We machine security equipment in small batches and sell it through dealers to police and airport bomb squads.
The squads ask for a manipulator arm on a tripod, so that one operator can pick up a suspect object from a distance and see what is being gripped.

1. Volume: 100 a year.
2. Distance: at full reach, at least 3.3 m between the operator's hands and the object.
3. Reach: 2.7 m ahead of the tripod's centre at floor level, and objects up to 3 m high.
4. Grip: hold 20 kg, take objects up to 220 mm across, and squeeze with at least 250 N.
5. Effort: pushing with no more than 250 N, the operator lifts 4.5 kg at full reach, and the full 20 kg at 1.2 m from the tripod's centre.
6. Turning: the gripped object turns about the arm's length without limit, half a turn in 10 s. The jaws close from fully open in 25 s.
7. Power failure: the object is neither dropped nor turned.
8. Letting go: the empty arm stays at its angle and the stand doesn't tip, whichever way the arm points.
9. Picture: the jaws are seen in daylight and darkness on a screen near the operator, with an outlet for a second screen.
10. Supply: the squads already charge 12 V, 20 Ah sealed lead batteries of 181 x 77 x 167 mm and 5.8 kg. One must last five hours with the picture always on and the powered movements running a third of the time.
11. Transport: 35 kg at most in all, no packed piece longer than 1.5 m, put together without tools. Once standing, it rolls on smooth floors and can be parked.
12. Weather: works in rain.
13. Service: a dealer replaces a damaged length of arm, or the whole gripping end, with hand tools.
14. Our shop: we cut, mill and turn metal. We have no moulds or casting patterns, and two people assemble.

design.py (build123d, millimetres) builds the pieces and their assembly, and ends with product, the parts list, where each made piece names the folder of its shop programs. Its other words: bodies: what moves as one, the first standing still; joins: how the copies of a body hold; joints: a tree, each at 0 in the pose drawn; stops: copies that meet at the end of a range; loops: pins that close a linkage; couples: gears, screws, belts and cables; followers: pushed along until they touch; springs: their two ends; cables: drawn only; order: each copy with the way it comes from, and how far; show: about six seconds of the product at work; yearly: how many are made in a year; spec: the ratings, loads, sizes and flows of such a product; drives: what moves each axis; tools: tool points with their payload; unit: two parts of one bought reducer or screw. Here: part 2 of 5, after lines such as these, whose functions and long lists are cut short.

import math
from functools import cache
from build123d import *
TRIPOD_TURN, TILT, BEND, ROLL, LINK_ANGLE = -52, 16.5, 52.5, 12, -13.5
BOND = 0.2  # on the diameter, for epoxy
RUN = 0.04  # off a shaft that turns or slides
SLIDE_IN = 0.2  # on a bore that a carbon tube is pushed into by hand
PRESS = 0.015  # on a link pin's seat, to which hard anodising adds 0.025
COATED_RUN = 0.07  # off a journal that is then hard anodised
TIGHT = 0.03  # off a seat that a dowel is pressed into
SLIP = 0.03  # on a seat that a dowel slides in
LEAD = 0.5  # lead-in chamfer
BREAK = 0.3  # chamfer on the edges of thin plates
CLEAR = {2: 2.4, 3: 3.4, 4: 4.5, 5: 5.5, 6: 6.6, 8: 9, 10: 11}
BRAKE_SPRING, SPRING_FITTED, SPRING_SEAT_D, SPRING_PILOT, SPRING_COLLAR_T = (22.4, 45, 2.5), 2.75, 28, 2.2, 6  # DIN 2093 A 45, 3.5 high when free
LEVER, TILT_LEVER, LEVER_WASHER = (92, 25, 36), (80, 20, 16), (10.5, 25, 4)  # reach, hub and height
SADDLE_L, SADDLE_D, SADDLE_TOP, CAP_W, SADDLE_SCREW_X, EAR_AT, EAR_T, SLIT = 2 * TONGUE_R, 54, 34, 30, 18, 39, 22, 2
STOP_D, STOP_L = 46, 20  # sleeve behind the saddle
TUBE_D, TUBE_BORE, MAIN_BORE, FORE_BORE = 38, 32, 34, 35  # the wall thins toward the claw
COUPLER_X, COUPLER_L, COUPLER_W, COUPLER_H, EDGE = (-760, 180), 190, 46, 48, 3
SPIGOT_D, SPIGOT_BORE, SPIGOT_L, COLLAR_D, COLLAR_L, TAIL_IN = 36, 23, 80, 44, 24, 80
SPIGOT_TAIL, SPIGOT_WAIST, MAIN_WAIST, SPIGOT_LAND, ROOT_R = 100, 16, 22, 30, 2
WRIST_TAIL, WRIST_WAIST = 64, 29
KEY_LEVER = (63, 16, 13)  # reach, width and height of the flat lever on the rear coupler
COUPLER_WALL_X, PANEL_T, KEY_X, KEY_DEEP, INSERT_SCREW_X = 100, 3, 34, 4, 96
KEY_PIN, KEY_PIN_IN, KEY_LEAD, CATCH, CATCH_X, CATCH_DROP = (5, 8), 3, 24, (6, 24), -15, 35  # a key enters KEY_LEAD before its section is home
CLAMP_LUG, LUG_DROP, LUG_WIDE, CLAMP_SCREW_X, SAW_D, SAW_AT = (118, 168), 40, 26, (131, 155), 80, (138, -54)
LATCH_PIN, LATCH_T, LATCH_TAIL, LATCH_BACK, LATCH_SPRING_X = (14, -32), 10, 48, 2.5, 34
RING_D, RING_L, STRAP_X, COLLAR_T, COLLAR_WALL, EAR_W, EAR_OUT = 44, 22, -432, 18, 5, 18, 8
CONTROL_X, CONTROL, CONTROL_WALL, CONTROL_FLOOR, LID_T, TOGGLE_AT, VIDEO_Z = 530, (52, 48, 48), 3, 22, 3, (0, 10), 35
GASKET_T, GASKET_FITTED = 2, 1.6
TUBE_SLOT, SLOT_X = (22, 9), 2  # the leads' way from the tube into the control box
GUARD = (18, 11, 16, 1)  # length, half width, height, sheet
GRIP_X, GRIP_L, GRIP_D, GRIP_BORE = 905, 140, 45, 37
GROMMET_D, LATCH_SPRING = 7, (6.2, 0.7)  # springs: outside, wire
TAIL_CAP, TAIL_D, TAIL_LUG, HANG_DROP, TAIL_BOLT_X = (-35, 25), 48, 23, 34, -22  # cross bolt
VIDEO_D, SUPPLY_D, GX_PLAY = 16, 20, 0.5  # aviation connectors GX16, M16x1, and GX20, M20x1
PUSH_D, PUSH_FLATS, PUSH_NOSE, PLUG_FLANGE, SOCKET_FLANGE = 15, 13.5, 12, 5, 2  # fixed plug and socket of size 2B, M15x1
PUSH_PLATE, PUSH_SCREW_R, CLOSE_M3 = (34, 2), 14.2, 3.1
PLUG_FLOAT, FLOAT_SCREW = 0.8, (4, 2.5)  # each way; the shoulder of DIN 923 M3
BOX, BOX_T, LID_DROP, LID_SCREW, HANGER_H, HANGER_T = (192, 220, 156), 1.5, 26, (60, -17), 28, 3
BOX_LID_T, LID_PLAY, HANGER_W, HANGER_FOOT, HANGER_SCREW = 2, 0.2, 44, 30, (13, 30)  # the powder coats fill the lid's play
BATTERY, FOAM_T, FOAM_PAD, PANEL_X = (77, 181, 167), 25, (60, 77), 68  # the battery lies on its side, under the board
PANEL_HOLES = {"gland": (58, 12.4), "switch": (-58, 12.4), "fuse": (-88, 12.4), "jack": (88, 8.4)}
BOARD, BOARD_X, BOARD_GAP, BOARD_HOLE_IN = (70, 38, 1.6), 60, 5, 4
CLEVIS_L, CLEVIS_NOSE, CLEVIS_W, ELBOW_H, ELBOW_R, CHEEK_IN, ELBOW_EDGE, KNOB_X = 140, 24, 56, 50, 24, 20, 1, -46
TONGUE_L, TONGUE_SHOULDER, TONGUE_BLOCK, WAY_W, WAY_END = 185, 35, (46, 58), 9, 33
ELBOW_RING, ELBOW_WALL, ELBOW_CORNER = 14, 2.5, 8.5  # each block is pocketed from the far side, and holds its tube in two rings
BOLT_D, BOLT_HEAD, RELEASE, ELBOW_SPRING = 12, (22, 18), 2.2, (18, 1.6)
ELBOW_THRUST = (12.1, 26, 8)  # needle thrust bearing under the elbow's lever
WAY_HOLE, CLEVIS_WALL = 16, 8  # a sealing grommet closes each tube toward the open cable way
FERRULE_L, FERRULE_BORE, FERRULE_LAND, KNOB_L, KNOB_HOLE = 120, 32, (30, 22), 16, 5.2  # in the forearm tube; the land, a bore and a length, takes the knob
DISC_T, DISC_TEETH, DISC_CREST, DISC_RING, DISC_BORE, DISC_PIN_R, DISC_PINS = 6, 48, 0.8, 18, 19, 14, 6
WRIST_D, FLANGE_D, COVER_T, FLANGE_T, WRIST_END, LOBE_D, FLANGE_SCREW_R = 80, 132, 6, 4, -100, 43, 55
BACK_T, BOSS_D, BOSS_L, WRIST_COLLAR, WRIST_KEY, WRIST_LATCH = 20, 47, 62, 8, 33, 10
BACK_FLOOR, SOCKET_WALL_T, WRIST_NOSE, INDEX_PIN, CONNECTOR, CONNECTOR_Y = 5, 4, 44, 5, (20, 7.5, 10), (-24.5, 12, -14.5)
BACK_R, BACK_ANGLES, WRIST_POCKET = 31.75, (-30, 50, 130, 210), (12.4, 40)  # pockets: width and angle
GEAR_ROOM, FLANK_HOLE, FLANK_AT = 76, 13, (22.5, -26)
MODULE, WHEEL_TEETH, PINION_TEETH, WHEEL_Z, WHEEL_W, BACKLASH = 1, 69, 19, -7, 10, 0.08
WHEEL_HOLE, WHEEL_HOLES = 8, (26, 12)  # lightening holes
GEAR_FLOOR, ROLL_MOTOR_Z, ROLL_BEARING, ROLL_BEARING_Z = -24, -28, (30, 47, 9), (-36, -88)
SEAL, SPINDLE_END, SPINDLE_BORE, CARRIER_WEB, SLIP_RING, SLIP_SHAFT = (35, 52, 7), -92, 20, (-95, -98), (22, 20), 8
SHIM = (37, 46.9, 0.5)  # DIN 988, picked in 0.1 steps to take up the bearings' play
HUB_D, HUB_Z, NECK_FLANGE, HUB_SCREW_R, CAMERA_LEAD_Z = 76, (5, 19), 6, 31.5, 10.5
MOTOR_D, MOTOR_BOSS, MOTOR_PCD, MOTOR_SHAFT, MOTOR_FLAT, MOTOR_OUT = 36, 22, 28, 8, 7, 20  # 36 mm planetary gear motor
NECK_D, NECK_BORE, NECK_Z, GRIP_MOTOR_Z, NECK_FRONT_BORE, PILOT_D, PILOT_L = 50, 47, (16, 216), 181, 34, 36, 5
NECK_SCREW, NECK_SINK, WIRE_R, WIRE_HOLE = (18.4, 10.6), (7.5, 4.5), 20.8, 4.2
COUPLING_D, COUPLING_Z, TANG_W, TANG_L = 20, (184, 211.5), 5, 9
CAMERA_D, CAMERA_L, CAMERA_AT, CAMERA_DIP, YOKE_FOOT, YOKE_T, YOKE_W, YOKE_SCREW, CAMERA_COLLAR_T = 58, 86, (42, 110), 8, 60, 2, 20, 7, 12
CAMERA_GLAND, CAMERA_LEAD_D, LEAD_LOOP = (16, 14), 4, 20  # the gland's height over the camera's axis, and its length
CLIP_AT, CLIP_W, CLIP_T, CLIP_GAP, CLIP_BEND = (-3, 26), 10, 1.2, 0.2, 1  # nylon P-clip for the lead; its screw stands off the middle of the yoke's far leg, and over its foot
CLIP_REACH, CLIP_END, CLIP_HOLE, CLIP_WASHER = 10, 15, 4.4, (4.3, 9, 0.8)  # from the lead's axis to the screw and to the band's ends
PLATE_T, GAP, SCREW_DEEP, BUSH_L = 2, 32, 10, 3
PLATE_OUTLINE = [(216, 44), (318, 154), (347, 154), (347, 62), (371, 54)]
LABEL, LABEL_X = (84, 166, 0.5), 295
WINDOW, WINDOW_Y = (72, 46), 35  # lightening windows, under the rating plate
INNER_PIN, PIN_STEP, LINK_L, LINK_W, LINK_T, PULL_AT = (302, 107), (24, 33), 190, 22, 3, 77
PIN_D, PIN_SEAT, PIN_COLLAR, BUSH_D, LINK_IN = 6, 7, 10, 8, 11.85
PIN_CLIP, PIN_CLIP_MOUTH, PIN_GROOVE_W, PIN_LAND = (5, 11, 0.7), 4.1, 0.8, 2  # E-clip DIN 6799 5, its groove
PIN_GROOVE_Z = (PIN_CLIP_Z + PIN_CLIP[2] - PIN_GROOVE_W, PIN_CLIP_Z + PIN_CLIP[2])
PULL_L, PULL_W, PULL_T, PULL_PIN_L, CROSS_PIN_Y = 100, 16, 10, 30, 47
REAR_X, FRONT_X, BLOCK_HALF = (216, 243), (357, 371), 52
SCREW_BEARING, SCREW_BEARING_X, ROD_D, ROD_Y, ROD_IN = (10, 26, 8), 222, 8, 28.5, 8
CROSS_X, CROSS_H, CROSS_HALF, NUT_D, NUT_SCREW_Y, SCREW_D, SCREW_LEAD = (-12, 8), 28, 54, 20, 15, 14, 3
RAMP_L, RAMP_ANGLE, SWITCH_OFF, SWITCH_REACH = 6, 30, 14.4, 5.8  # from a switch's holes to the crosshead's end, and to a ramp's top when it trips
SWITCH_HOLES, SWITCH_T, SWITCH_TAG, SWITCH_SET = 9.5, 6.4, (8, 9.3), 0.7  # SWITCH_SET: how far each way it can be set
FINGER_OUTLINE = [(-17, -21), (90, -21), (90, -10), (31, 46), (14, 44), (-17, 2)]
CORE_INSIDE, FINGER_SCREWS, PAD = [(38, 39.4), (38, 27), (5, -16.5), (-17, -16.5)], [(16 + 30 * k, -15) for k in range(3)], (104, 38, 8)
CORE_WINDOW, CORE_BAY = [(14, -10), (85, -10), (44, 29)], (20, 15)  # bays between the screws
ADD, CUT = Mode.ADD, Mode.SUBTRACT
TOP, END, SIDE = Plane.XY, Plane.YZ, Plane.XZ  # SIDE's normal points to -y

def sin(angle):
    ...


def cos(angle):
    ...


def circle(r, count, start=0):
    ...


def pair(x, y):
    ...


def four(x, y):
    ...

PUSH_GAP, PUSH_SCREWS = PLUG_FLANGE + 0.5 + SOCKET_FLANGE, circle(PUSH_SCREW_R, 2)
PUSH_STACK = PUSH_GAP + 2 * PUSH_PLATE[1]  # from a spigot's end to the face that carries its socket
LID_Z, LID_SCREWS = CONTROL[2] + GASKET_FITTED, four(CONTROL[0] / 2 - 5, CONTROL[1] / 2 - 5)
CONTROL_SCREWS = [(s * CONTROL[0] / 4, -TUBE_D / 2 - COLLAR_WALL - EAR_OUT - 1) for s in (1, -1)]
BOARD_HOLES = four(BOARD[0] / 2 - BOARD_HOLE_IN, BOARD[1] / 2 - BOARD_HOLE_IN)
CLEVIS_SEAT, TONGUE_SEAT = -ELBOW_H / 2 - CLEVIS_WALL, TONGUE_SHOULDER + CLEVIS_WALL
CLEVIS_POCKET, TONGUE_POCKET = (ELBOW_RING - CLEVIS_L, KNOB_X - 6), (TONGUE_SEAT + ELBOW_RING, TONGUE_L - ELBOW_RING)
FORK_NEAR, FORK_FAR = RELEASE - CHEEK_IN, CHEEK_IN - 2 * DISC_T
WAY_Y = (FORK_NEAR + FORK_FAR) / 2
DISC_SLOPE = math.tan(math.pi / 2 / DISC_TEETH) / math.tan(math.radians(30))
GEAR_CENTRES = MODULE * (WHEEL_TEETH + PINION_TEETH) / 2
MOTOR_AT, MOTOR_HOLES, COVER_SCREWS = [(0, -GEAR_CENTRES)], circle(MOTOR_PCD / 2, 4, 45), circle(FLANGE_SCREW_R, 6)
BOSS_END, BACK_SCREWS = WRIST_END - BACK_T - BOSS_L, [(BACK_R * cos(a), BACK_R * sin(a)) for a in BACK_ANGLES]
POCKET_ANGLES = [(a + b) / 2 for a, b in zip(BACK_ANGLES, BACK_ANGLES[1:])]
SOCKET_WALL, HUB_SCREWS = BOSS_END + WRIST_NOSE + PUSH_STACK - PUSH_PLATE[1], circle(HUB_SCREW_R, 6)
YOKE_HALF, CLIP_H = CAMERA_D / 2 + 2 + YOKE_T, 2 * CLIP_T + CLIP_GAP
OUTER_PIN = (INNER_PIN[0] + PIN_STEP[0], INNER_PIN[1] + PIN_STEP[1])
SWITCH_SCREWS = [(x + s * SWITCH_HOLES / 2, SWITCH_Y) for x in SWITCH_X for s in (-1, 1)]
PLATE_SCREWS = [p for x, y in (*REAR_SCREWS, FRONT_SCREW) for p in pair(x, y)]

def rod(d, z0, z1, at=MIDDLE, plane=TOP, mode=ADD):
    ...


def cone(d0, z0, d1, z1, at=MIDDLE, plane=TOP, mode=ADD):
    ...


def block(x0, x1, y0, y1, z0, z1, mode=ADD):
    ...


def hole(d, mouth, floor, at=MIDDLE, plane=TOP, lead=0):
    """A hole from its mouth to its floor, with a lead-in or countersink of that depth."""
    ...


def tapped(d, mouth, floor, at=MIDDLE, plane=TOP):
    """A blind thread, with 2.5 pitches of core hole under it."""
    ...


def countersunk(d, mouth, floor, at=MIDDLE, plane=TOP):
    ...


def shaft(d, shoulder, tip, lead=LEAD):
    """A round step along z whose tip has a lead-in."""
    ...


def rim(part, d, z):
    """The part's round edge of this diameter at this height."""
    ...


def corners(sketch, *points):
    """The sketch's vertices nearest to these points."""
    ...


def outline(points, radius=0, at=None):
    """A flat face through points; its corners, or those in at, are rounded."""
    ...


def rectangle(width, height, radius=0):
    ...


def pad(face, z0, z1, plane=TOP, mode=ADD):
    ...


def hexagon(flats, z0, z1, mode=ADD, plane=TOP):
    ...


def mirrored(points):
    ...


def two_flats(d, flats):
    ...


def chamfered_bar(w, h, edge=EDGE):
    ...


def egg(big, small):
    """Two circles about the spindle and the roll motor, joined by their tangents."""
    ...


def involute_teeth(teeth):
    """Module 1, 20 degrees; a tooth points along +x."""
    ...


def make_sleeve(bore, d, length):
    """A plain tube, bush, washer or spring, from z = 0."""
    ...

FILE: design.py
# ---- Pole: x runs toward the operator
def make_coupler():
    belly = -COUPLER_H / 2
    with BuildPart() as coupler:
        pad(chamfered_bar(COUPLER_W, COUPLER_H), 0, COUPLER_L, END)
        for x0, x1 in ((0, 2 * LATCH_PIN[0]), CLAMP_LUG):
            block(x0, x1, -LUG_WIDE / 2, LUG_WIDE / 2, belly, -LUG_DROP)
        block(0, 2 * LATCH_PIN[0], -LATCH_T / 2 - 0.2, LATCH_T / 2 + 0.2, belly, -LUG_DROP, CUT)
        hole(SPIGOT_D, 0, COUPLER_WALL_X, plane=END, lead=1)
        hole(TUBE_D + 0.1, COUPLER_L, COUPLER_WALL_X, plane=END, lead=1)
        with BuildSketch(SIDE):
            with Locations((SAW_AT[0] + COUPLER_L / 2, SAW_AT[1])):
                SlotCenterToCenter(COUPLER_L, SAW_D)
        extrude(amount=SLIT / 2, both=True, mode=CUT)
        hole(CLEAR[5], LUG_WIDE, 0, [(x, LATCH_PIN[1]) for x in CLAMP_SCREW_X], SIDE)
        hole(5, 0, -LUG_WIDE, [(x, LATCH_PIN[1]) for x in CLAMP_SCREW_X], SIDE)
        hole(4 - TIGHT, LUG_WIDE, -LUG_WIDE, [LATCH_PIN], SIDE)
        hole(5, COUPLER_W, 0, [(KEY_X, 0), (INSERT_SCREW_X, 0)], SIDE)
        hole(KEY_PIN[0] - TIGHT, -COUPLER_W / 2, 0, [(SPIGOT_L - KEY_LEAD, 0)], SIDE, 0.3)
        hole(7, belly, belly + 3, [(LATCH_PIN[0] + LATCH_SPRING_X, 0)])
    return coupler.part


def make_latch():
    """About its pin; y is up. It hooks behind the spigot's catch just under the level of that pin, so a pull draws it shut."""
    mouth, hook, ledge = -LATCH_PIN[0], CATCH_X - CATCH[0] / 2 - LATCH_PIN[0] - 0.4, -CATCH_DROP - LATCH_PIN[1] - 0.3
    belly, back = -COUPLER_H / 2 - LATCH_PIN[1], ledge - 8
    with BuildPart() as latch:
        points = [(LATCH_TAIL, LATCH_BACK), (LATCH_TAIL, -6), (mouth, back), (hook - 12, back), (hook - 20, back - 5), (hook - 24, back - 1), (hook - 14, ledge - 2.5), (hook - 3, 0),
                  (hook, 0), (hook, ledge), (mouth - 8, ledge), (mouth, belly), (mouth + 6, belly), (6, 6), (14, LATCH_BACK)]
        pad(outline(points, 2, points[1:7]), -LATCH_T / 2, LATCH_T / 2)
        hole(4.1, -LATCH_T, LATCH_T)
        hole(7, -LATCH_BACK, 3 - LATCH_BACK, [(LATCH_SPRING_X, 0)], SIDE)
    return latch.part


def spigot_body(length, collar, key, tube, tail, waist, root):
    """The nose points along z, its keyway to +y. The tail thins toward its end, so that the bond takes up the load gradually."""
    end = -collar - tail
    with BuildPart(mode=Mode.PRIVATE) as body:
        shaft(SPIGOT_D - RUN, 0, length, 1)
        shaft(COLLAR_D, -collar / 2, 0, LEAD)
        shaft(COLLAR_D, -collar / 2, -collar, LEAD)
        shaft(tube - BOND, -collar, end, 1)
        fillet(rim(body, SPIGOT_D - RUN, 0), 1)
        fillet(rim(body, tube - BOND, -collar), root)
        hole(SPIGOT_BORE, length, -6, lead=LEAD)
        hole(waist, 0, end)
        cone(tube - 4, end, waist, -collar - SPIGOT_LAND, mode=CUT)
        hole(5.2, SPIGOT_D, SPIGOT_D / 2 - KEY_DEEP, [(0, key)], SIDE)
        with BuildSketch(SIDE.offset(KEY_PIN_IN + 0.2 - SPIGOT_D / 2)):
            with Locations((0, length)):
                SlotCenterToCenter(2 * KEY_LEAD + 2, KEY_PIN[0] + 0.1, 90)
        extrude(amount=-KEY_PIN[1], mode=CUT)
        tapped(3, length, length - 6, PUSH_SCREWS)
    return body.part


def make_spigot(tube=TUBE_BORE, waist=SPIGOT_WAIST):
    with BuildPart() as spigot:
        add(spigot_body(SPIGOT_L, COLLAR_L, KEY_X, tube, SPIGOT_TAIL, waist, (TUBE_D - tube) / 2 - 1))
        hole(CATCH[0] - TIGHT, COLLAR_D / 2, 0, [(0, CATCH_X)], END)
    return spigot.part


def make_main_spigot():
    """For the main tube's wider bore."""
    return make_spigot(MAIN_BORE, MAIN_WAIST)


def make_wrist_spigot():
    with BuildPart() as spigot:
        add(spigot_body(WRIST_NOSE, WRIST_COLLAR, WRIST_KEY, FORE_BORE, WRIST_TAIL, WRIST_WAIST, ROOT_R / 4))
        hole(INDEX_PIN + 0.3, SPIGOT_D, 0, [(0, WRIST_LATCH)], SIDE)
    return spigot.part


def make_socket_insert():
    """Lines the tube under the coupler's clamp. Its head carries the socket, and a screw through the coupler's side sets it square with the key."""
    face = SPIGOT_L + PUSH_STACK - COUPLER_WALL_X
    with BuildPart() as insert:
        shaft(SPIGOT_D - RUN, 0, face)
        shaft(TUBE_D - 0.2, PANEL_T, 0)
        shaft(TUBE_BORE - BOND, PANEL_T, PANEL_T + TAIL_IN, 1)
        hole(27, PANEL_T + TAIL_IN, 2 * PANEL_T, lead=LEAD)
        hole(SPIGOT_BORE, face, 2 * PANEL_T)
        tapped(3, face, face + 6, PUSH_SCREWS)
        hole(5.1, SPIGOT_D, 0, [(0, INSERT_SCREW_X - COUPLER_WALL_X)], SIDE)
    return insert.part


def connector_disc():
    """Holds a plug or socket by its flats, and passes the key pin; the two mate as the sections are pushed together."""
    with BuildSketch(mode=Mode.PRIVATE) as face:
        Circle(PUSH_PLATE[0] / 2)
        add(two_flats(PUSH_D + 0.1, PUSH_FLATS + 0.1), mode=CUT)
        add(Pos(0, SPIGOT_D / 2) * rectangle(KEY_PIN[0] + 1 + 2 * PLUG_FLOAT, 2 * (KEY_PIN_IN + PLUG_FLOAT) + 1, 1), mode=CUT)
    return face.sketch


def make_socket_plate():
    """Screwed down tight through close holes."""
    with BuildPart() as plate:
        pad(connector_disc(), 0, -PUSH_PLATE[1])
        hole(CLOSE_M3, 0, -PUSH_PLATE[1], PUSH_SCREWS)
    return plate.part


def make_plug_plate():
    """Floats under two shoulder screws, 0.8 mm and 3 degrees each way, so that the plug finds its socket."""
    with BuildPart() as plate:
        with BuildSketch():
            add(connector_disc())
            with PolarLocations(PUSH_SCREW_R + 2, 2):
                SlotCenterToCenter(4, FLOAT_SCREW[0] + 2 * PLUG_FLOAT, mode=CUT)
        extrude(amount=-PUSH_PLATE[1])
    return plate.part


def make_stop_ring():
    with BuildPart() as ring:
        shaft(RING_D, 0, RING_L, 1.5)
        hole(TUBE_D + BOND, RING_L, 0, lead=LEAD)
    return ring.part


def make_saddle_stop():
    """The monitor's lead leaves through it at the side, where the tube is least stressed."""
    with BuildPart() as sleeve:
        shaft(STOP_D, 0, STOP_L)
        hole(TUBE_D + BOND, STOP_L, 0, lead=LEAD)
        hole(GROMMET_D, STOP_D, 0, [(0, STOP_L / 2)], END)
    return sleeve.part


def slit_collar(bore, post, post_w):
    """A ring with clamping ears toward -y and a post toward +y."""
    r = bore / 2 + COLLAR_WALL
    with BuildSketch(mode=Mode.PRIVATE) as face:
        Circle(r)
        with Locations((0, -(r + 15) / 2)):
            Rectangle(EAR_W, r + 15)
        with Locations((0, post / 2)):
            Rectangle(post_w, post)
        fillet([v for v in face.vertices() if abs(math.hypot(v.X, v.Y) - r) < 0.01 and abs(v.Y) > 1], 4.5)
        fillet(face.vertices().group_by(Axis.Y)[0], 2)
        Circle(bore / 2 + 0.05, mode=CUT)
        with Locations((0, -r)):
            Rectangle(SLIT, 2 * r, mode=CUT)
    return face.sketch


def make_strap_collar():
    screw = [(-TUBE_D / 2 - COLLAR_WALL - EAR_OUT, 0)]
    with BuildPart() as collar:
        pad(slit_collar(TUBE_D, TUBE_D / 2 + COLLAR_WALL + 10, 18), -COLLAR_T / 2, COLLAR_T / 2)
        hole(7, -COLLAR_T, COLLAR_T, [(0, TUBE_D / 2 + COLLAR_WALL + 3)])  # eye for the shoulder strap
        hole(CLEAR[6], 0, COLLAR_T, screw, END)
        hole(6, 0, -COLLAR_T, screw, END)
    return collar.part


def control_room():
    length, width = CONTROL[:2]
    with BuildSketch(mode=Mode.PRIVATE) as room:
        Rectangle(length - 2 * CONTROL_WALL, width - 2 * CONTROL_WALL)
        with Locations(*[(x * 1.1, y * 1.14) for x, y in LID_SCREWS]):
            Rectangle(14, 14.4, mode=CUT)
        fillet([v for v in room.vertices() if max(abs(v.X) - length / 2, abs(v.Y) - width / 2) > -CONTROL_WALL - 0.01], 4.2)
    return room.sketch


def make_control_box():
    (length, width, top), r = CONTROL, TUBE_D / 2 + COLLAR_WALL
    with BuildPart() as box:
        with BuildSketch(END) as section:
            Circle(r)
            with Locations((0, top / 2)):
                Rectangle(width, top)
            with Locations((0, -r - 3)):
                Rectangle(EAR_W, 24)
            fillet(corners(section, (EAR_W / 2, 2 - r), (-EAR_W / 2, 2 - r)), 9.5)
            fillet(section.vertices().group_by(Axis.Y)[0], 2)
        extrude(amount=length / 2, both=True)
        pad(control_room(), top, CONTROL_FLOOR, mode=CUT)
        hole(TUBE_D + 0.1, length / 2, -length / 2, plane=END, lead=1)
        block(-length, length, -SLIT / 2, SLIT / 2, 0, -2 * r, CUT)
        hole(CLEAR[5], 0, width, CONTROL_SCREWS, SIDE)
        hole(5, 0, -width, CONTROL_SCREWS, SIDE)
        with BuildSketch(TOP.offset(CONTROL_FLOOR)):
            with Locations((SLOT_X, 0)):
                SlotOverall(*TUBE_SLOT)
        extrude(amount=-CONTROL_FLOOR / 2, mode=CUT)
        hole(VIDEO_D + GX_PLAY, -length / 2, CONTROL_WALL - length / 2, [(0, VIDEO_Z)], END)
        tapped(3, top, top - 8, LID_SCREWS)
    return box.part


def make_lid_gasket():
    """Soft sheet, 40 Shore A, squeezed by a fifth."""
    with BuildPart() as gasket:
        with BuildSketch():
            RectangleRounded(CONTROL[0], CONTROL[1], 1.5)
            add(control_room(), mode=CUT)
        extrude(amount=GASKET_T)
        hole(CLEAR[3], 0, GASKET_T, LID_SCREWS)
    return gasket.part


def make_control_lid():
    with BuildPart() as lid:
        with BuildSketch():
            RectangleRounded(CONTROL[0], CONTROL[1], 1.5)
        extrude(amount=LID_T)
        hole(CLEAR[3], 0, LID_T, LID_SCREWS)
        hole(6.2, 0, LID_T, pair(*TOGGLE_AT))
    return lid.part


def channel(half, height, t):
    """The section of a bent U that stands on y = 0; the inside radius is t."""
    outer, inner = [(-half, height), (-half, 0), (half, 0), (half, height)], [(t - half, height), (t - half, t), (half - t, t), (half - t, height)]
    with BuildSketch(mode=Mode.PRIVATE) as face:
        add(outline(outer, 2 * t, outer[1:3]))
        add(outline(inner, t, inner[1:3]), mode=CUT)
    return face.sketch


def make_switch_guard():
    length, half, height, t = GUARD
    with BuildPart() as guard:
        pad(channel(half, height, t), -length / 2, length / 2, END)
        fillet(guard.edges().filter_by(Axis.Y).group_by(Axis.Z)[-1], 4)
        hole(6.2, 0, t)
    return guard.part


def make_driver_board():
    with BuildPart() as board:
        with BuildSketch():
            Rectangle(*BOARD[:2])
        extrude(amount=BOARD[2])
        hole(3.2, 0, BOARD[2], BOARD_HOLES)
    return board.part


def make_hand_grip():
    return make_sleeve(GRIP_BORE, GRIP_D, GRIP_L)


def make_tail_cap():
    with BuildPart() as cap:
        with BuildSketch(END.offset(TAIL_CAP[0])) as section:
            Circle(TAIL_D / 2)
            with Locations((0, -(HANG_DROP + 10) / 2)):
                Rectangle(TAIL_LUG, HANG_DROP + 10)
            fillet(corners(section, (TAIL_LUG / 2, -TAIL_D / 2), (-TAIL_LUG / 2, -TAIL_D / 2)), 8.5)
        extrude(amount=TAIL_CAP[1] - TAIL_CAP[0])
        for x0, x1 in ((TAIL_CAP[0], -12), (12, TAIL_CAP[1])):
            block(x0, x1, -TAIL_D, TAIL_D, -TAIL_D / 2 - 2, -2 * HANG_DROP, CUT)
        hole(TUBE_D + 0.1, TAIL_CAP[0], TAIL_CAP[1] - PANEL_T, plane=END, lead=1)
        hole(CLEAR[5], TAIL_D, 0, [(TAIL_BOLT_X, 0)], SIDE)
        hole(5, -TAIL_D, 0, [(TAIL_BOLT_X, 0)], SIDE)
        hole(SUPPLY_D + GX_PLAY, 0, TAIL_CAP[1], plane=END)
        hole(10, -TAIL_D, TAIL_D, [(sin(TILT), cos(TILT) - HANG_DROP)], SIDE)
    return cap.part


# ---- Battery box: z = 0 is the top of the lid
def make_box_shell():
    with BuildPart() as shell:
        pad(Pos(0, -BOX[2]) * channel(BOX[1] / 2, BOX[2] - 8, BOX_T), -BOX[0] / 2, BOX[0] / 2, END)
        hole(6.4, -BOX[1], BOX[1], [(s * LID_SCREW[0], LID_SCREW[1]) for s in (1, -1)], SIDE)
    return shell.part


def make_box_side():
    with BuildPart() as side:
        with BuildSketch():
            with Locations((0, (BOX_T - BOX_LID_T - BOX[2]) / 2)):
                RectangleRounded(BOX[1] - 2 * BOX_T, BOX[2] - BOX_T - BOX_LID_T, BOX_T + 0.1)
        extrude(amount=BOX_T)
    return side.part


def make_box_lid():
    with BuildPart() as lid:
        pad(Rot(0, 0, 180) * channel(BOX[1] / 2 + BOX_LID_T + LID_PLAY, LID_DROP, BOX_LID_T), -BOX[0] / 2, BOX[0] / 2, END)
        fillet(lid.edges().filter_by(Axis.Y).group_by(Axis.Z)[0], 4)
        hole(CLEAR[5], -BOX[1], BOX[1], [(s * LID_SCREW[0], LID_SCREW[1]) for s in (1, -1)], SIDE)
        hole(6.4, 0, -BOX_LID_T, four(*HANGER_SCREW))
        for y, d in PANEL_HOLES.values():
            hole(d, 0, -BOX_LID_T, [(PANEL_X, y)])
        hole(CLEAR[3] + 0.2, 0, -BOX_LID_T, [(BOARD_X + y, x) for x, y in BOARD_HOLES])
    return lid.part


def make_hanger():
    face = TAIL_LUG / 2 + 0.5
    with BuildPart() as hanger:
        pad(Pos(face + 2 * HANGER_FOOT, 0) * channel(2 * HANGER_FOOT, 2 * HANGER_H, HANGER_T), -HANGER_W / 2, HANGER_W / 2, END)
        with BuildSketch(SIDE):
            add(outline([(-HANGER_W / 2, 0), (HANGER_W / 2, 0), (HANGER_W / 2, 16), (7, HANGER_H + 8), (-7, HANGER_H + 8), (-HANGER_W / 2, 16)], 6, [(7, HANGER_H + 8), (-7, HANGER_H + 8)]))
        extrude(amount=-face - HANGER_FOOT, mode=Mode.INTERSECT)
        hole(8.2, 0, -HANGER_FOOT, [(0, HANGER_H)], SIDE)
        hole(CLEAR[5], 0, HANGER_T, [(s * HANGER_SCREW[0], HANGER_SCREW[1]) for s in (1, -1)])
    return hanger.part


def make_foam_frame():
    with BuildPart() as frame:
        with BuildSketch():
            RectangleRounded(BOX[0] - 2 * BOX_T, BOX[1] - 2 * BOX_T - 5, 3)
            Rectangle(BATTERY[2], BATTERY[1], mode=CUT)
        extrude(amount=FOAM_T)
    return frame.part


def make_foam_pad():
    with BuildPart() as foam:
        with BuildSketch():
            RectangleRounded(*FOAM_PAD, 3)
        extrude(amount=FOAM_T)
    return foam.part


# ---- Elbow, about its axis
def elbow_pocket(ends, width, height):
    with BuildSketch(SIDE.offset(width / 2 - ELBOW_WALL)) as room:
        with Locations((sum(ends) / 2, 0)):
            RectangleRounded(ends[1] - ends[0], height - 2 * ELBOW_WALL, ELBOW_CORNER)
    extrude(room.sketch, amount=-width, mode=CUT)


def make_elbow_clevis():
    """The forearm plugs into it, and comes off for the carrying case. Its square-ended cheeks swing clear of the tongue's shoulder."""
    with BuildPart() as clevis:
        with BuildSketch(SIDE) as side:
            with Locations(((CLEVIS_NOSE - CLEVIS_L) / 2, 0)):
                Rectangle(CLEVIS_L + CLEVIS_NOSE, ELBOW_H)
            fillet(side.vertices().group_by(Axis.X)[-1], 3)
        extrude(amount=CLEVIS_W / 2, both=True)
        chamfer([e for e in clevis.edges() if abs(abs(e.center().Y) - CLEVIS_W / 2) < 0.01 and e.center().X > 1 - CLEVIS_L], ELBOW_EDGE)
        block(-ELBOW_H / 2, ELBOW_H, -CHEEK_IN, CHEEK_IN, -ELBOW_H, ELBOW_H, CUT)
        hole(TUBE_D + SLIDE_IN, -CLEVIS_L, CLEVIS_SEAT, plane=END, lead=1)
        elbow_pocket(CLEVIS_POCKET, CLEVIS_W, ELBOW_H)
        hole(WAY_HOLE, CLEVIS_SEAT, -ELBOW_H / 2, [(WAY_Y, 0)], END)
        hole(5, -CLEVIS_W / 2, 0, [(KNOB_X, 0)], SIDE)
        hole(BOLT_D, -CLEVIS_W / 2, 0, plane=SIDE, lead=LEAD)
        hole(6 - TIGHT, -CLEVIS_W / 2, 0, circle(DISC_PIN_R, DISC_PINS), SIDE, 0.3)
        with BuildSketch(SIDE):
            SlotOverall(*BOLT_HEAD)
        extrude(amount=CLEVIS_W, mode=CUT)
    return clevis.part


def make_forearm_ferrule():
    """Lines the tube under both rings of the clevis. Its head leads the tube in and stops on the floor; the clevis's knob passes through its land."""
    with BuildPart() as ferrule:
        shaft(TUBE_D - 0.2, PANEL_T, 0, 1)
        shaft(FORE_BORE - BOND, PANEL_T, FERRULE_L)
        hole(FERRULE_LAND[0], 0, FERRULE_L, lead=LEAD)
        hole(FERRULE_BORE, FERRULE_L, FERRULE_LAND[1], lead=BREAK)
        hole(KNOB_HOLE, TUBE_D, 0, [(0, CLEVIS_SEAT - KNOB_X)], END)
    return ferrule.part


def make_elbow_tongue():
    """On the main tube: a deep block that steps down to the tongue."""
    with BuildPart() as tongue:
        pad(chamfered_bar(*TONGUE_BLOCK, ELBOW_EDGE), TONGUE_SHOULDER, TONGUE_L, END)
        with BuildSketch(SIDE.offset(-FORK_FAR)):
            Circle(ELBOW_R)
            step = TONGUE_SHOULDER - (TONGUE_BLOCK[1] - ELBOW_H) / 2 - 4
            add(outline(mirrored([(0, ELBOW_R), (10, ELBOW_H / 2), (step, ELBOW_H / 2), (TONGUE_SHOULDER, TONGUE_BLOCK[1] / 2)]), 9.5, pair(step, ELBOW_H / 2)))
        extrude(amount=FORK_FAR - FORK_NEAR)
        with BuildSketch():
            with Locations((0, WAY_Y)):
                SlotOverall(2 * WAY_END, WAY_W)
        extrude(amount=ELBOW_H, both=True, mode=CUT)
        hole(TUBE_D + BOND, TONGUE_L, TONGUE_SEAT, plane=END, lead=1)
        elbow_pocket(TONGUE_POCKET, *TONGUE_BLOCK)
        hole(WAY_HOLE, TONGUE_SEAT, WAY_END - 3, [(WAY_Y, 0)], END)
        cone(WAY_HOLE, WAY_END - 3, WAY_HOLE / 2, WAY_END - 3 - WAY_HOLE / 4 * cos(59) / sin(59), [(WAY_Y, 0)], END, CUT)  # the drill's point
        hole(BOLT_D + 2, -FORK_FAR, -FORK_NEAR, plane=SIDE, lead=LEAD)
        hole(6 - TIGHT, -FORK_FAR, -WAY_Y, circle(DISC_PIN_R, DISC_PINS), SIDE, 0.3)
    return tongue.part

def make_tooth_disc():
    """z = 0 is the pitch plane of the face teeth, whose flanks stand at 60 degrees. It slips over its six pins and is set in retaining compound."""
    with BuildPart() as disc:
        rod(2 * ELBOW_R, -DISC_T, DISC_CREST)
        hole(2 * DISC_RING, DISC_CREST, -2)
        hole(DISC_BORE, 0, -DISC_T)
        hole(6.1, 0, -DISC_T, circle(DISC_PIN_R, DISC_PINS))
        rise = math.degrees(math.atan(DISC_SLOPE))
        groove = Pos(0, 0, -RUN) * Rot(0, rise, 0) * extrude(END.offset(DISC_RING - 1) * outline([(0, 0), (4 * sin(30), 4 * cos(30)), (-4 * sin(30), 4 * cos(30))]), ELBOW_R - DISC_RING + 2, mode=Mode.PRIVATE)
        with PolarLocations(0, DISC_TEETH, 90 / DISC_TEETH):
            add(groove, mode=CUT)
    return disc.part


def make_elbow_bolt():
    """z runs from the near cheek to the lever."""
    far = CLEVIS_W / 2
    with BuildPart() as bolt:
        with BuildSketch(TOP.offset(FORK_NEAR)):
            SlotOverall(BOLT_HEAD[0] - 0.1, BOLT_HEAD[1] - 0.1)
        extrude(amount=-far - 3 - FORK_NEAR)
        rod(BOLT_D - RUN, FORK_NEAR, far - 4)
        rod(9.4, far - 4, far - 0.5)
        shaft(BOLT_D, far - 0.5, far + ELBOW_THRUST[2] + 16, 1.3)
    return bolt.part


def make_elbow_spacer():
    return make_sleeve(BOLT_D + 0.2, 20, WAY_W - 0.1)


def make_elbow_spring():
    return make_sleeve(ELBOW_SPRING[0] - 2 * ELBOW_SPRING[1], ELBOW_SPRING[0], 2 * DISC_T)


def make_latch_spring():
    return make_sleeve(LATCH_SPRING[0] - 2 * LATCH_SPRING[1], LATCH_SPRING[0], -COUPLER_H / 2 - LATCH_PIN[1] - LATCH_BACK + 6)


# ---- Wrist: z runs toward the jaws, y up
def back_pockets():
    with BuildSketch(mode=Mode.PRIVATE) as face:
        for middle in POCKET_ANGLES:
            SlotArc(Edge.make_three_point_arc(*[(BACK_R * cos(a), BACK_R * sin(a)) for a in (middle + s * WRIST_POCKET[1] / 2 for s in (-1, 0, 1))]), WRIST_POCKET[0])
    return face.sketch


def make_wrist_housing():
    seat = ROLL_BEARING_Z[0] + ROLL_BEARING[2]
    with BuildPart() as housing:
        pad(egg(WRIST_D, LOBE_D), -COVER_T, WRIST_END)
        rod(FLANGE_D, -COVER_T, -COVER_T - FLANGE_T)
        with BuildSketch(TOP.offset(-COVER_T)):
            Circle(GEAR_ROOM / 2)
            with Locations(*MOTOR_AT):
                Circle(MOTOR_D / 2)
        extrude(amount=GEAR_FLOOR + COVER_T, mode=CUT)
        hole(ROLL_BEARING[1], WRIST_END, seat, lead=1)
        hole(ROLL_BEARING[1] - 4, seat, GEAR_FLOOR)
        hole(MOTOR_D + 1, WRIST_END, ROLL_MOTOR_Z, MOTOR_AT, lead=LEAD)
        hole(MOTOR_BOSS + 0.1, ROLL_MOTOR_Z, GEAR_FLOOR, MOTOR_AT)
        hole(CLEAR[3], ROLL_MOTOR_Z, GEAR_FLOOR, [(x, y - GEAR_CENTRES) for x, y in MOTOR_HOLES])
        hole(3, -COVER_T, -COVER_T - FLANGE_T, COVER_SCREWS)
        tapped(5, WRIST_END, WRIST_END + 12, BACK_SCREWS)
        pad(back_pockets(), WRIST_END, GEAR_FLOOR, mode=CUT)
        hole(FLANK_HOLE, WRIST_END, ROLL_MOTOR_Z, [(s * FLANK_AT[0], FLANK_AT[1]) for s in (1, -1)])
    return housing.part


def make_wrist_cover():
    with BuildPart() as cover:
        shaft(FLANGE_D + 4, -COVER_T - 3, 0, 1)
        shaft(SEAL[1] + 10, 0, HUB_Z[0] - 1)
        hole(FLANGE_D + 0.1, -COVER_T - 3, -COVER_T, lead=LEAD)
        hole(SEAL[1], HUB_Z[0] - 1, HUB_Z[0] - 1 - SEAL[2], lead=LEAD)
        hole(SEAL[0] + 8, 0, -COVER_T)
        hole(2 * FLANGE_SCREW_R - 12, -COVER_T, -COVER_T + 3)
        countersunk(3, 0, -COVER_T, COVER_SCREWS)
    return cover.part


def make_wrist_back():
    face = WRIST_END - BACK_T
    with BuildPart() as back:
        pad(egg(WRIST_D, LOBE_D), WRIST_END, face)
        shaft(BOSS_D, face, BOSS_END, 2)
        hole(ROLL_BEARING[1], WRIST_END, WRIST_END - 3, lead=LEAD)
        pad(egg(ROLL_BEARING[1] - 3, MOTOR_D + 1), WRIST_END, face + BACK_FLOOR, mode=CUT)  # cable way
        pad(back_pockets(), WRIST_END, face + PANEL_T, mode=CUT)
        hole(SPIGOT_D, BOSS_END, SOCKET_WALL - SOCKET_WALL_T, lead=1)
        hole(PUSH_PLATE[0] + 1.5, WRIST_END, SOCKET_WALL)
        hole(20, WRIST_END, BOSS_END)
        hole(3, SOCKET_WALL, SOCKET_WALL - SOCKET_WALL_T, pair(0, PUSH_SCREW_R))
        hole(CLEAR[5], WRIST_END, face, BACK_SCREWS)
        hole(5, BOSS_D, 0, [(0, BOSS_END + WRIST_KEY)], END)
        hole(8, BOSS_D, 0, [(0, BOSS_END + WRIST_LATCH)], END)
        hole(KEY_PIN[0] - TIGHT, -BOSS_D, 0, [(0, BOSS_END + WRIST_NOSE - KEY_LEAD)], END)
    return back.part


def make_spindle():
    groove = ROLL_BEARING_Z[1]
    with BuildPart() as spindle:
        shaft(HUB_D, HUB_Z[0] + 4, HUB_Z[0], 1)
        shaft(HUB_D, HUB_Z[0] + 4, HUB_Z[1])
        shaft(SEAL[0], HUB_Z[0], WHEEL_Z, 1)
        shaft(ROLL_BEARING[0], WHEEL_Z, SPINDLE_END)
        rod(ROLL_BEARING[0] + 1, groove, groove - 1.6, mode=CUT)  # DIN 471, 30 x 1.5
        rod(28.6, groove, groove - 1.6)
        hole(NECK_D, HUB_Z[1], NECK_Z[0], lead=LEAD)
        hole(SPINDLE_BORE, NECK_Z[0], SPINDLE_END)
        hole(SLIP_RING[0] + BOND, SPINDLE_END, SPINDLE_END + SLIP_RING[1], lead=LEAD)
        with BuildSketch(SIDE.offset(-ROLL_BEARING[0] / 2 + 4)):
            with Locations((0, WHEEL_Z - 10)):
                SlotOverall(18, 8, 90)  # DIN 6885, 8 x 7
        extrude(amount=-5, mode=CUT)
        tapped(5, HUB_Z[1], HUB_Z[1] - 10, HUB_SCREWS)
        hole(GROMMET_D, -HUB_D, 0, [(0, CAMERA_LEAD_Z)], SIDE)
    return spindle.part


def make_roll_wheel():
    with BuildPart() as wheel:
        pad(involute_teeth(WHEEL_TEETH), 0, -WHEEL_W)
        shaft(41, -WHEEL_W, ROLL_BEARING_Z[0] + ROLL_BEARING[2] - WHEEL_Z)
        hole(ROLL_BEARING[0] + 0.02, 0, -3 * WHEEL_W, lead=LEAD)
        block(0, ROLL_BEARING[0] / 2 + 3.3, -4, 4, 0, -3 * WHEEL_W, CUT)
        hole(WHEEL_HOLE, 0, -WHEEL_W, circle(*WHEEL_HOLES, 15))
    return wheel.part


def make_roll_pinion():
    with BuildPart() as pinion:
        pad(involute_teeth(PINION_TEETH), 0, -WHEEL_W - 1)
        shaft(16, -WHEEL_W - 1, -18)
        hole(MOTOR_SHAFT + 0.02, 0, -18)
        hole(4, 0, MOTOR_SHAFT + 2, [(0, -14.5)], END)
    return pinion.part


def make_bearing_spacer():
    return make_sleeve(ROLL_BEARING[1] - 3.5, ROLL_BEARING[1] - 0.1, ROLL_BEARING_Z[0] - ROLL_BEARING_Z[1] - ROLL_BEARING[2])


def make_ring_carrier():
    """Clamps the rear bearing and holds the slip ring's shaft still."""
    with BuildPart() as carrier:
        shaft(ROLL_BEARING[1] - RUN, CARRIER_WEB[0], ROLL_BEARING_Z[1])
        shaft(ROLL_BEARING[1] - RUN, CARRIER_WEB[0], WRIST_END - 3 + SHIM[2])
        hole(42.5, ROLL_BEARING_Z[1], CARRIER_WEB[0])
        hole(42.5, WRIST_END - 3, CARRIER_WEB[1])
        hole(SLIP_SHAFT + BOND, *CARRIER_WEB)
    return carrier.part


def make_neck():
    flange = HUB_Z[1] + NECK_FLANGE
    with BuildPart() as neck:
        shaft(NECK_D - RUN, HUB_Z[1], NECK_Z[0] + 0.5)
        shaft(HUB_D, HUB_Z[1], flange, 1)
        shaft(NECK_D, flange, NECK_Z[1])
        fillet(rim(neck, NECK_D, flange), 1.5)
        hole(CLEAR[5], HUB_Z[1], flange, HUB_SCREWS)
        hole(NECK_BORE, NECK_Z[0] + 0.5, GRIP_MOTOR_Z, lead=LEAD)
        hole(MOTOR_BOSS + 0.1, GRIP_MOTOR_Z, NECK_Z[1])
        hole(NECK_FRONT_BORE, GRIP_MOTOR_Z + 4, NECK_Z[1])
        hole(PILOT_D, NECK_Z[1], NECK_Z[1] - PILOT_L)
        hole(CLEAR[3], GRIP_MOTOR_Z, GRIP_MOTOR_Z + 4, MOTOR_HOLES)
        tapped(4, NECK_Z[1], NECK_Z[1] - 15, four(*NECK_SCREW))
        hole(WIRE_HOLE, NECK_Z[1], GRIP_MOTOR_Z - 2, [(-WIRE_R, 0)])
    return neck.part


def make_pilot_ring():
    with BuildPart() as ring:
        shaft(PILOT_D - RUN, 0, -PILOT_L)
        shaft(SCREW_BEARING[1] - RUN, 0, SCREW_BEARING_X - NECK_Z[1])
        hole(21.5, -PILOT_L, 2 * PILOT_L)
    return ring.part


def make_coupling():
    """The bore ends where the screw's tang begins, so that the slot has full walls."""
    length = COUPLING_Z[1] - COUPLING_Z[0]
    with BuildPart() as coupling:
        shaft(COUPLING_D, 5, 0)
        shaft(COUPLING_D, 5, length)
        hole(MOTOR_SHAFT + 0.02, 0, length - TANG_L - 1, lead=LEAD)
        hole(MOTOR_SHAFT - 0.2, 0, length - TANG_L + 0.5)
        block(-COUPLING_D, COUPLING_D, -TANG_W / 2 - SLIP, TANG_W / 2 + SLIP, length, length - TANG_L, CUT)
        hole(4, 0, COUPLING_D, [(0, 9)], END)
    return coupling.part


def make_camera_collar():
    screw = [(-NECK_D / 2 - COLLAR_WALL - EAR_OUT, 0)]
    with BuildPart() as collar:
        pad(slit_collar(NECK_D, YOKE_FOOT, 24), -CAMERA_COLLAR_T / 2, CAMERA_COLLAR_T / 2)
        tapped(4, -YOKE_FOOT, 10 - YOKE_FOOT, [(s * YOKE_SCREW, 0) for s in (1, -1)], SIDE)
        hole(CLEAR[5], 0, COLLAR_T, screw, END)
        hole(5, 0, -COLLAR_T, screw, END)
    return collar.part


def make_camera_yoke():
    pivot = CAMERA_AT[1] - YOKE_FOOT
    with BuildPart() as yoke:
        pad(channel(YOKE_HALF, pivot + YOKE_W / 2, YOKE_T), -YOKE_W / 2, YOKE_W / 2, END)
        fillet(yoke.edges().filter_by(Axis.Y).group_by(Axis.Z)[-1], YOKE_W / 2 - 1)
        hole(CLEAR[4], -CAMERA_D, CAMERA_D, [(0, pivot)], SIDE)
        hole(CLEAR[4], 0, YOKE_T, pair(0, YOKE_SCREW))
        hole(CLEAR[4], 0, CAMERA_D, [CLIP_AT], SIDE)  # for the lead's clip
    return yoke.part


# ---- Claw: x runs toward the jaws, z is the plates' normal
def make_claw_plate():
    with BuildPart() as plate:
        with BuildSketch():
            add(outline(mirrored(PLATE_OUTLINE), 3))
            with Locations(*pair(LABEL_X, WINDOW_Y)):
                RectangleRounded(*WINDOW, 8, mode=CUT)
        extrude(amount=PLATE_T)
        chamfer(plate.edges().filter_by(Plane.XY), BREAK)
        hole(BUSH_D, 0, PLATE_T, pair(*INNER_PIN) + pair(*OUTER_PIN))
        hole(CLEAR[4], PLATE_T, 0, PLATE_SCREWS)
        hole(2 + 2 * SWITCH_SET, 0, PLATE_T, SWITCH_SCREWS)
    return plate.part


def make_rating_plate():
    with BuildPart() as plate:
        with BuildSketch():
            RectangleRounded(*LABEL[:2], 1)
        extrude(amount=LABEL[2])
        chamfer(plate.edges().group_by(Axis.Z)[-1], BREAK)
    return plate.part


def make_rear_block():
    with BuildPart() as rear:
        (x0, y0), (x1, y1) = PLATE_OUTLINE[:2]
        pad(outline(mirrored([(x0, y0 - 1), (x0 + (BLOCK_HALF - y0 + 1) * (x1 - x0) / (y1 - y0), BLOCK_HALF), (REAR_X[1], BLOCK_HALF)]), 2), -GAP / 2, GAP / 2)
        hole(SCREW_BEARING[1], REAR_X[0], SCREW_BEARING_X + 2 * SCREW_BEARING[2], plane=END, lead=LEAD)
        hole(18, *REAR_X, plane=END)
        hole(CLEAR[4], *REAR_X, four(*NECK_SCREW), END)
        hole(NECK_SINK[0], REAR_X[1], REAR_X[1] - NECK_SINK[1], four(*NECK_SCREW), END)
        hole(WIRE_HOLE, *REAR_X, [(-WIRE_R, 0)], END)
        hole(ROD_D, REAR_X[1], REAR_X[1] - ROD_IN, [(s * ROD_Y, 0) for s in (1, -1)], END, LEAD)
        for s in (1, -1):
            tapped(4, s * GAP / 2, s * (GAP / 2 - SCREW_DEEP), PLATE_SCREWS[:4])
    return rear.part


def make_front_block():
    with BuildPart() as front:
        with BuildSketch():
            with Locations((sum(FRONT_X) / 2, 0)):
                RectangleRounded(FRONT_X[1] - FRONT_X[0], 2 * ROD_Y + 17, 5)
        extrude(amount=GAP / 2, both=True)
        hole(10, *FRONT_X, plane=END, lead=LEAD)
        hole(ROD_D, *FRONT_X, [(s * ROD_Y, 0) for s in (1, -1)], END, LEAD)
        for s in (1, -1):
            tapped(4, s * GAP / 2, s * (GAP / 2 - SCREW_DEEP), PLATE_SCREWS[4:])
    return front.part


def make_crosshead():
    """One prong has a ramp for each end switch. It passes the roller, and the flat between the ramps holds the switch open while the motor coasts."""
    with BuildPart() as cross:
        with BuildSketch(END.offset(CROSS_X[0])):
            RectangleRounded(2 * CROSS_HALF, CROSS_H, LEAD)
            with Locations((CROSS_HALF, 0), (-CROSS_HALF, 0)):
                RectangleRounded(2 * (CROSS_HALF - CROSS_PIN_Y + PULL_W / 2 + 3.5), PULL_T + 0.4, 3.2, mode=CUT)
        extrude(amount=CROSS_X[1] - CROSS_X[0])
        for x, s in zip(CROSS_X, (1, -1)):
            pad(outline([(x, -CROSS_HALF), (x + s * RAMP_L, -CROSS_HALF), (x, RAMP_L * sin(RAMP_ANGLE) / cos(RAMP_ANGLE) - CROSS_HALF)]), -CROSS_H / 2, 0, mode=CUT)
        hole(NUT_D + 0.05, *CROSS_X[::-1], plane=END, lead=LEAD)
        hole(ROD_D + 2, *CROSS_X[::-1], [(s * ROD_Y, 0) for s in (1, -1)], END, LEAD)
        tapped(4, CROSS_X[1], CROSS_X[1] - 10, [(s * NUT_SCREW_Y, 0) for s in (1, -1)], END)
        hole(PIN_D - TIGHT, -CROSS_H, CROSS_H, pair(0, CROSS_PIN_Y))
        hole(9, *CROSS_X, four(*NECK_SCREW), END)  # for the key
    return cross.part


def make_outer_link(pull=False):
    with BuildPart() as link:
        with BuildSketch():
            with Locations((LINK_L / 2, 0)):
                SlotCenterToCenter(LINK_L, LINK_W)
        extrude(amount=LINK_T)
        hole(PIN_SEAT, 0, LINK_T, [(0, 0), (LINK_L, 0)])
        if pull:
            hole(PIN_D - TIGHT, 0, LINK_T, [(PULL_AT, 0)])
    return link.part


def make_inner_link():
    return make_outer_link(pull=True)


def make_pull_link():
    with BuildPart() as link:
        with BuildSketch() as plan:
            with Locations((0, 0), (PULL_L, 0)):
                Circle(PULL_W / 2)
            with Locations((PULL_L / 2, 0)):
                Rectangle(PULL_L, PULL_T)
            fillet([v for v in plan.vertices() if abs(abs(v.Y) - PULL_T / 2) < 0.01], 6)
        extrude(amount=PULL_T / 2, both=True)
        hole(BUSH_D, -PULL_T, PULL_T, [(0, 0), (PULL_L, 0)])
    return link.part


def make_link_pin():
    """A clip at each end ties the two plates together, so that they share a load that hangs across them."""
    with BuildPart() as pin:
        rod(PIN_COLLAR, -LINK_IN, LINK_IN)
        for s in (1, -1):
            rod(PIN_SEAT + PRESS, s * LINK_IN, s * (LINK_IN + LINK_T))
            shaft(PIN_D - COATED_RUN, s * (LINK_IN + LINK_T), s * (PIN_GROOVE_Z[1] + PIN_LAND))
            with BuildSketch(TOP.offset(s * PIN_GROOVE_Z[0])):
                Circle(PIN_D / 2)
                Circle((PIN_CLIP[0] - RUN) / 2, mode=CUT)
            extrude(amount=s * PIN_GROOVE_W, mode=CUT)
    return pin.part


def make_finger_plate():
    with BuildPart() as plate:
        pad(outline(FINGER_OUTLINE, 5, FINGER_OUTLINE[2:]), 0, PLATE_T)
        hole(BUSH_D, 0, PLATE_T, [(0, 0), PIN_STEP])
        hole(CLEAR[4], 0, PLATE_T, FINGER_SCREWS)
    return plate.part


def make_finger_core():
    with BuildPart() as core:
        with BuildSketch() as side:
            add(outline([*FINGER_OUTLINE[:3], *CORE_INSIDE], 5, [FINGER_OUTLINE[2]]))
            fillet(corners(side, *CORE_INSIDE[1:3]), 6.5)
            add(outline(CORE_WINDOW, 4.2), mode=CUT)
            with Locations(*[((a[0] + b[0]) / 2, CORE_WINDOW[0][1]) for a, b in zip(FINGER_SCREWS, FINGER_SCREWS[1:])]):
                RectangleRounded(*CORE_BAY, 4.2, mode=CUT)
        extrude(amount=GAP / 2, both=True)
        for s in (1, -1):
            tapped(4, s * GAP / 2, s * (GAP / 2 - SCREW_DEEP), FINGER_SCREWS)
    return core.part


def make_jaw_pad():
    with BuildPart() as rubber:
        with BuildSketch():
            RectangleRounded(*PAD[:2], 2)
        extrude(amount=PAD[2])
    return rubber.part


# ---- Bought parts, to their catalogue sizes
KEY_AF = {2: 1.5, 3: 2.5, 4: 3, 5: 4, 6: 5, 8: 6, 10: 8}
CAP_HEAD = {2: 3.8, 3: 5.5, 4: 7, 5: 8.5, 6: 10, 8: 13}
LOCKING_NUT = {4: (7, 3.2, 5), 6: (10, 5.2, 7)}  # across flats, the hexagon's height, and the whole height


@cache
def make_screw(standard, d, length):
    with BuildPart() as screw:
        shaft(d, 0, -length, 0.12 * d)
        top, key = {"ISO4762": (d, KEY_AF[d]), "ISO7380": (0.55 * d, 0.625 * d), "ISO10642": (0, 0.625 * d), "ISO4026": (0, d / 2)}[standard]
        if standard == "ISO4762":
            shaft(CAP_HEAD[d], 0, d, d / 10)
        elif standard == "ISO7380":
            rod(1.9 * d, 0, 0.08 * d)
            cone(1.9 * d, 0.08 * d, d, top)
        elif standard == "ISO10642":
            cone(2.24 * d, 0, d, -0.62 * d)
        hexagon(key, top, top - d / 2, CUT)
    return screw.part


def make_nut(d, flats, height):
    with BuildPart() as nut:
        hexagon(flats, 0, height)
        hole(d, 0, height)
    return nut.part


def make_locking_nut(d=6):
    """ISO 10511, with its nylon ring."""
    flats, body, height = LOCKING_NUT[d]
    with BuildPart() as nut:
        hexagon(flats, 0, body)
        cone(0.94 * flats, body, 0.8 * flats, height)
        hole(d, 0, height)
    return nut.part


@cache
def make_dowel(d, length):
    with BuildPart() as dowel:
        shaft(d, length / 2, 0, 0.4)
        shaft(d, length / 2, length, 0.4)
    return dowel.part


def make_stud(d, length):
    with BuildPart() as stud:
        shaft(d, 0, -length, 0.6)
    return stud.part


def make_shoulder_screw(length):
    with BuildPart() as screw:
        shaft(13, 0, 5.5)
        rod(7.97, 0, -length)
        shaft(6, -length, -length - 11, 0.7)
        hexagon(4, 5.5, 2.2, CUT)
    return screw.part


def make_clinch_nut():
    with BuildPart() as nut:
        rod(8.7, 0, 2)
        rod(6.4, 0, -0.9)
        hole(5, 2, -0.9)
    return nut.part


def make_flanged_bush(bore, body, flange):
    """Body and flange are each a diameter and a length; the flange stands on z = 0."""
    with BuildPart() as bush:
        rod(flange[0], 0, flange[1])
        rod(body[0], 0, -body[1])
        hole(bore, flange[1], -body[1])
    return bush.part


def make_float_screw():
    """Its shoulder stands on z = 0."""
    d, shoulder = FLOAT_SCREW
    with BuildPart() as screw:
        shaft(7, shoulder, shoulder + 1.8, 0.4)
        rod(d, 0, shoulder)
        shaft(3, 0, -4.5, 0.4)
        block(-4, 4, -0.4, 0.4, shoulder + 0.9, shoulder + 1.8, CUT)
    return screw.part


def make_brake_spring():
    """As fitted; its inner edge stands on z = 0."""
    bore, d, t = BRAKE_SPRING
    with BuildPart() as spring:
        with BuildSketch(SIDE):
            add(outline([(bore / 2, 0), (d / 2, SPRING_FITTED - t), (d / 2, SPRING_FITTED), (bore / 2, t)]))
        revolve(axis=Axis.Z)
    return spring.part


def make_thumb_screw(d, length, head, collar=0):
    with BuildPart() as screw:
        shaft(d, 0, -length, 0.1 * d)
        if collar:
            rod(2 * d, 0, collar)
        shaft(head, collar, collar + (head if head < 3 * d else 0.8 * d), 0.6)
        hole(head / 12, collar, collar + head, circle(head / 2, 16))
    return screw.part


def make_wing_knob(d, length):
    k = d / 8
    with BuildPart() as knob:
        shaft(d, 0, -length, 0.8 * k)
        rod(18 * k, 0, 14 * k)
        pad(outline(mirrored([(10 * k, 9 * k), (16 * k, 26 * k), (27 * k, 26 * k)]), 3 * k), -5 * k, 5 * k, SIDE.rotated((0, -90, 0)))
    return knob.part


def make_index_body():
    with BuildPart() as body:
        shaft(8, 0, -5)
        hexagon(10, 0, 3)
        hole(INDEX_PIN + 0.06, 3, -5)
    return body.part


def make_index_pin():
    with BuildPart() as pin:
        shaft(INDEX_PIN, 3.3, -10)
        rod(12, 3.3, 8)
        shaft(18, 8, 13, 1)
    return pin.part


def make_lever(d, reach, hub, height, stud=0):
    """A clamping lever, with a stud or a tapped bore."""
    with BuildPart() as lever:
        rod(0.74 * hub, 0, 6)
        shaft(hub, 6, height, 2)
        pad(outline([(0, height - 16), (reach, height + 0.2 * reach - 9), (reach, height + 0.2 * reach), (0, height - 3)], 2), -0.28 * hub, 0.28 * hub, SIDE)
        shaft(d, 0, -stud, 0.7) if stud else hole(d, 0, 18)
    return lever.part


def make_key_lever(d, length):
    """A flat ratcheting lever on a stud."""
    reach, width, height = KEY_LEVER
    with BuildPart() as lever:
        shaft(d, 0, -length)
        rod(width - 4, 0, 5)
        shaft(width, 5, height, 1)
        with BuildSketch(TOP.offset(height - 6)):
            with Locations((reach / 2, 0)):
                SlotOverall(reach, width - 1)
        extrude(amount=5)
    return lever.part


def make_tilt_lever():
    """Its seat stands on z = 0; the handle leans 20 degrees away from it."""
    reach, ball, height = TILT_LEVER
    with BuildPart() as lever:
        with Locations((0, 0, height / 2 - 1)):
            Sphere(ball / 2)
        cone(8, 0, 13, reach, plane=Plane((0, 0, height / 2 - 1), z_dir=(cos(20), 0, sin(20))))
        block(-ball, ball, -ball, ball, 0, -ball, CUT)
        rod(ball, height, height + 5, mode=CUT)
        hole(10, 0, height)
    return lever.part


def make_grommet():
    with BuildPart() as grommet:
        shaft(GROMMET_D + 3, 0, 2, 0.8)
        shaft(GROMMET_D + 0.2, 0, -17)
        hole(4.2, 2, -17)
    return grommet.part


def make_lead_clip():
    """A P-clip that lies on z = 0; the lead runs along y, and the screw stands toward +x."""
    loop, bend = (CAMERA_LEAD_D + CLIP_T) / 2, CLIP_BEND + CLIP_T / 2
    centre, upper = loop + CLIP_T / 2, CLIP_H - CLIP_T / 2
    fall = math.degrees(math.asin((centre - upper - bend) / (loop + bend)))
    knee = (loop + bend) * cos(fall)
    with BuildPart() as clip:
        with BuildLine(SIDE) as band:
            Line((CLIP_END, CLIP_T / 2), (0, CLIP_T / 2))
            CenterArc((0, centre), loop, -90, -270 - fall)
            CenterArc((knee, upper + bend), bend, 180 - fall, 90 + fall)
            Line((knee, upper), (CLIP_END, upper))
        with BuildSketch(END.offset(CLIP_END)), Locations((0, CLIP_T / 2)):
            Rectangle(CLIP_W, CLIP_T)
        sweep(path=band.line)
        hole(CLIP_HOLE, 0, CLIP_H, [(CLIP_REACH, 0)])
        fillet(clip.edges().filter_by(Axis.Z).group_by(Axis.X)[-1], 0.4 * CLIP_W)
    return clip.part


def make_elbow_grommet():
    """Its lip grips the harness at the flange; the bell mouth lets it bend."""
    with BuildPart() as grommet:
        shaft(WAY_HOLE + 3, 0, 2)
        shaft(WAY_HOLE + 1.4, 0, -8, 1.2)
        hole(5.8, 2, -8)
        cone(5.8, 0, 13, -8, mode=CUT)
    return grommet.part
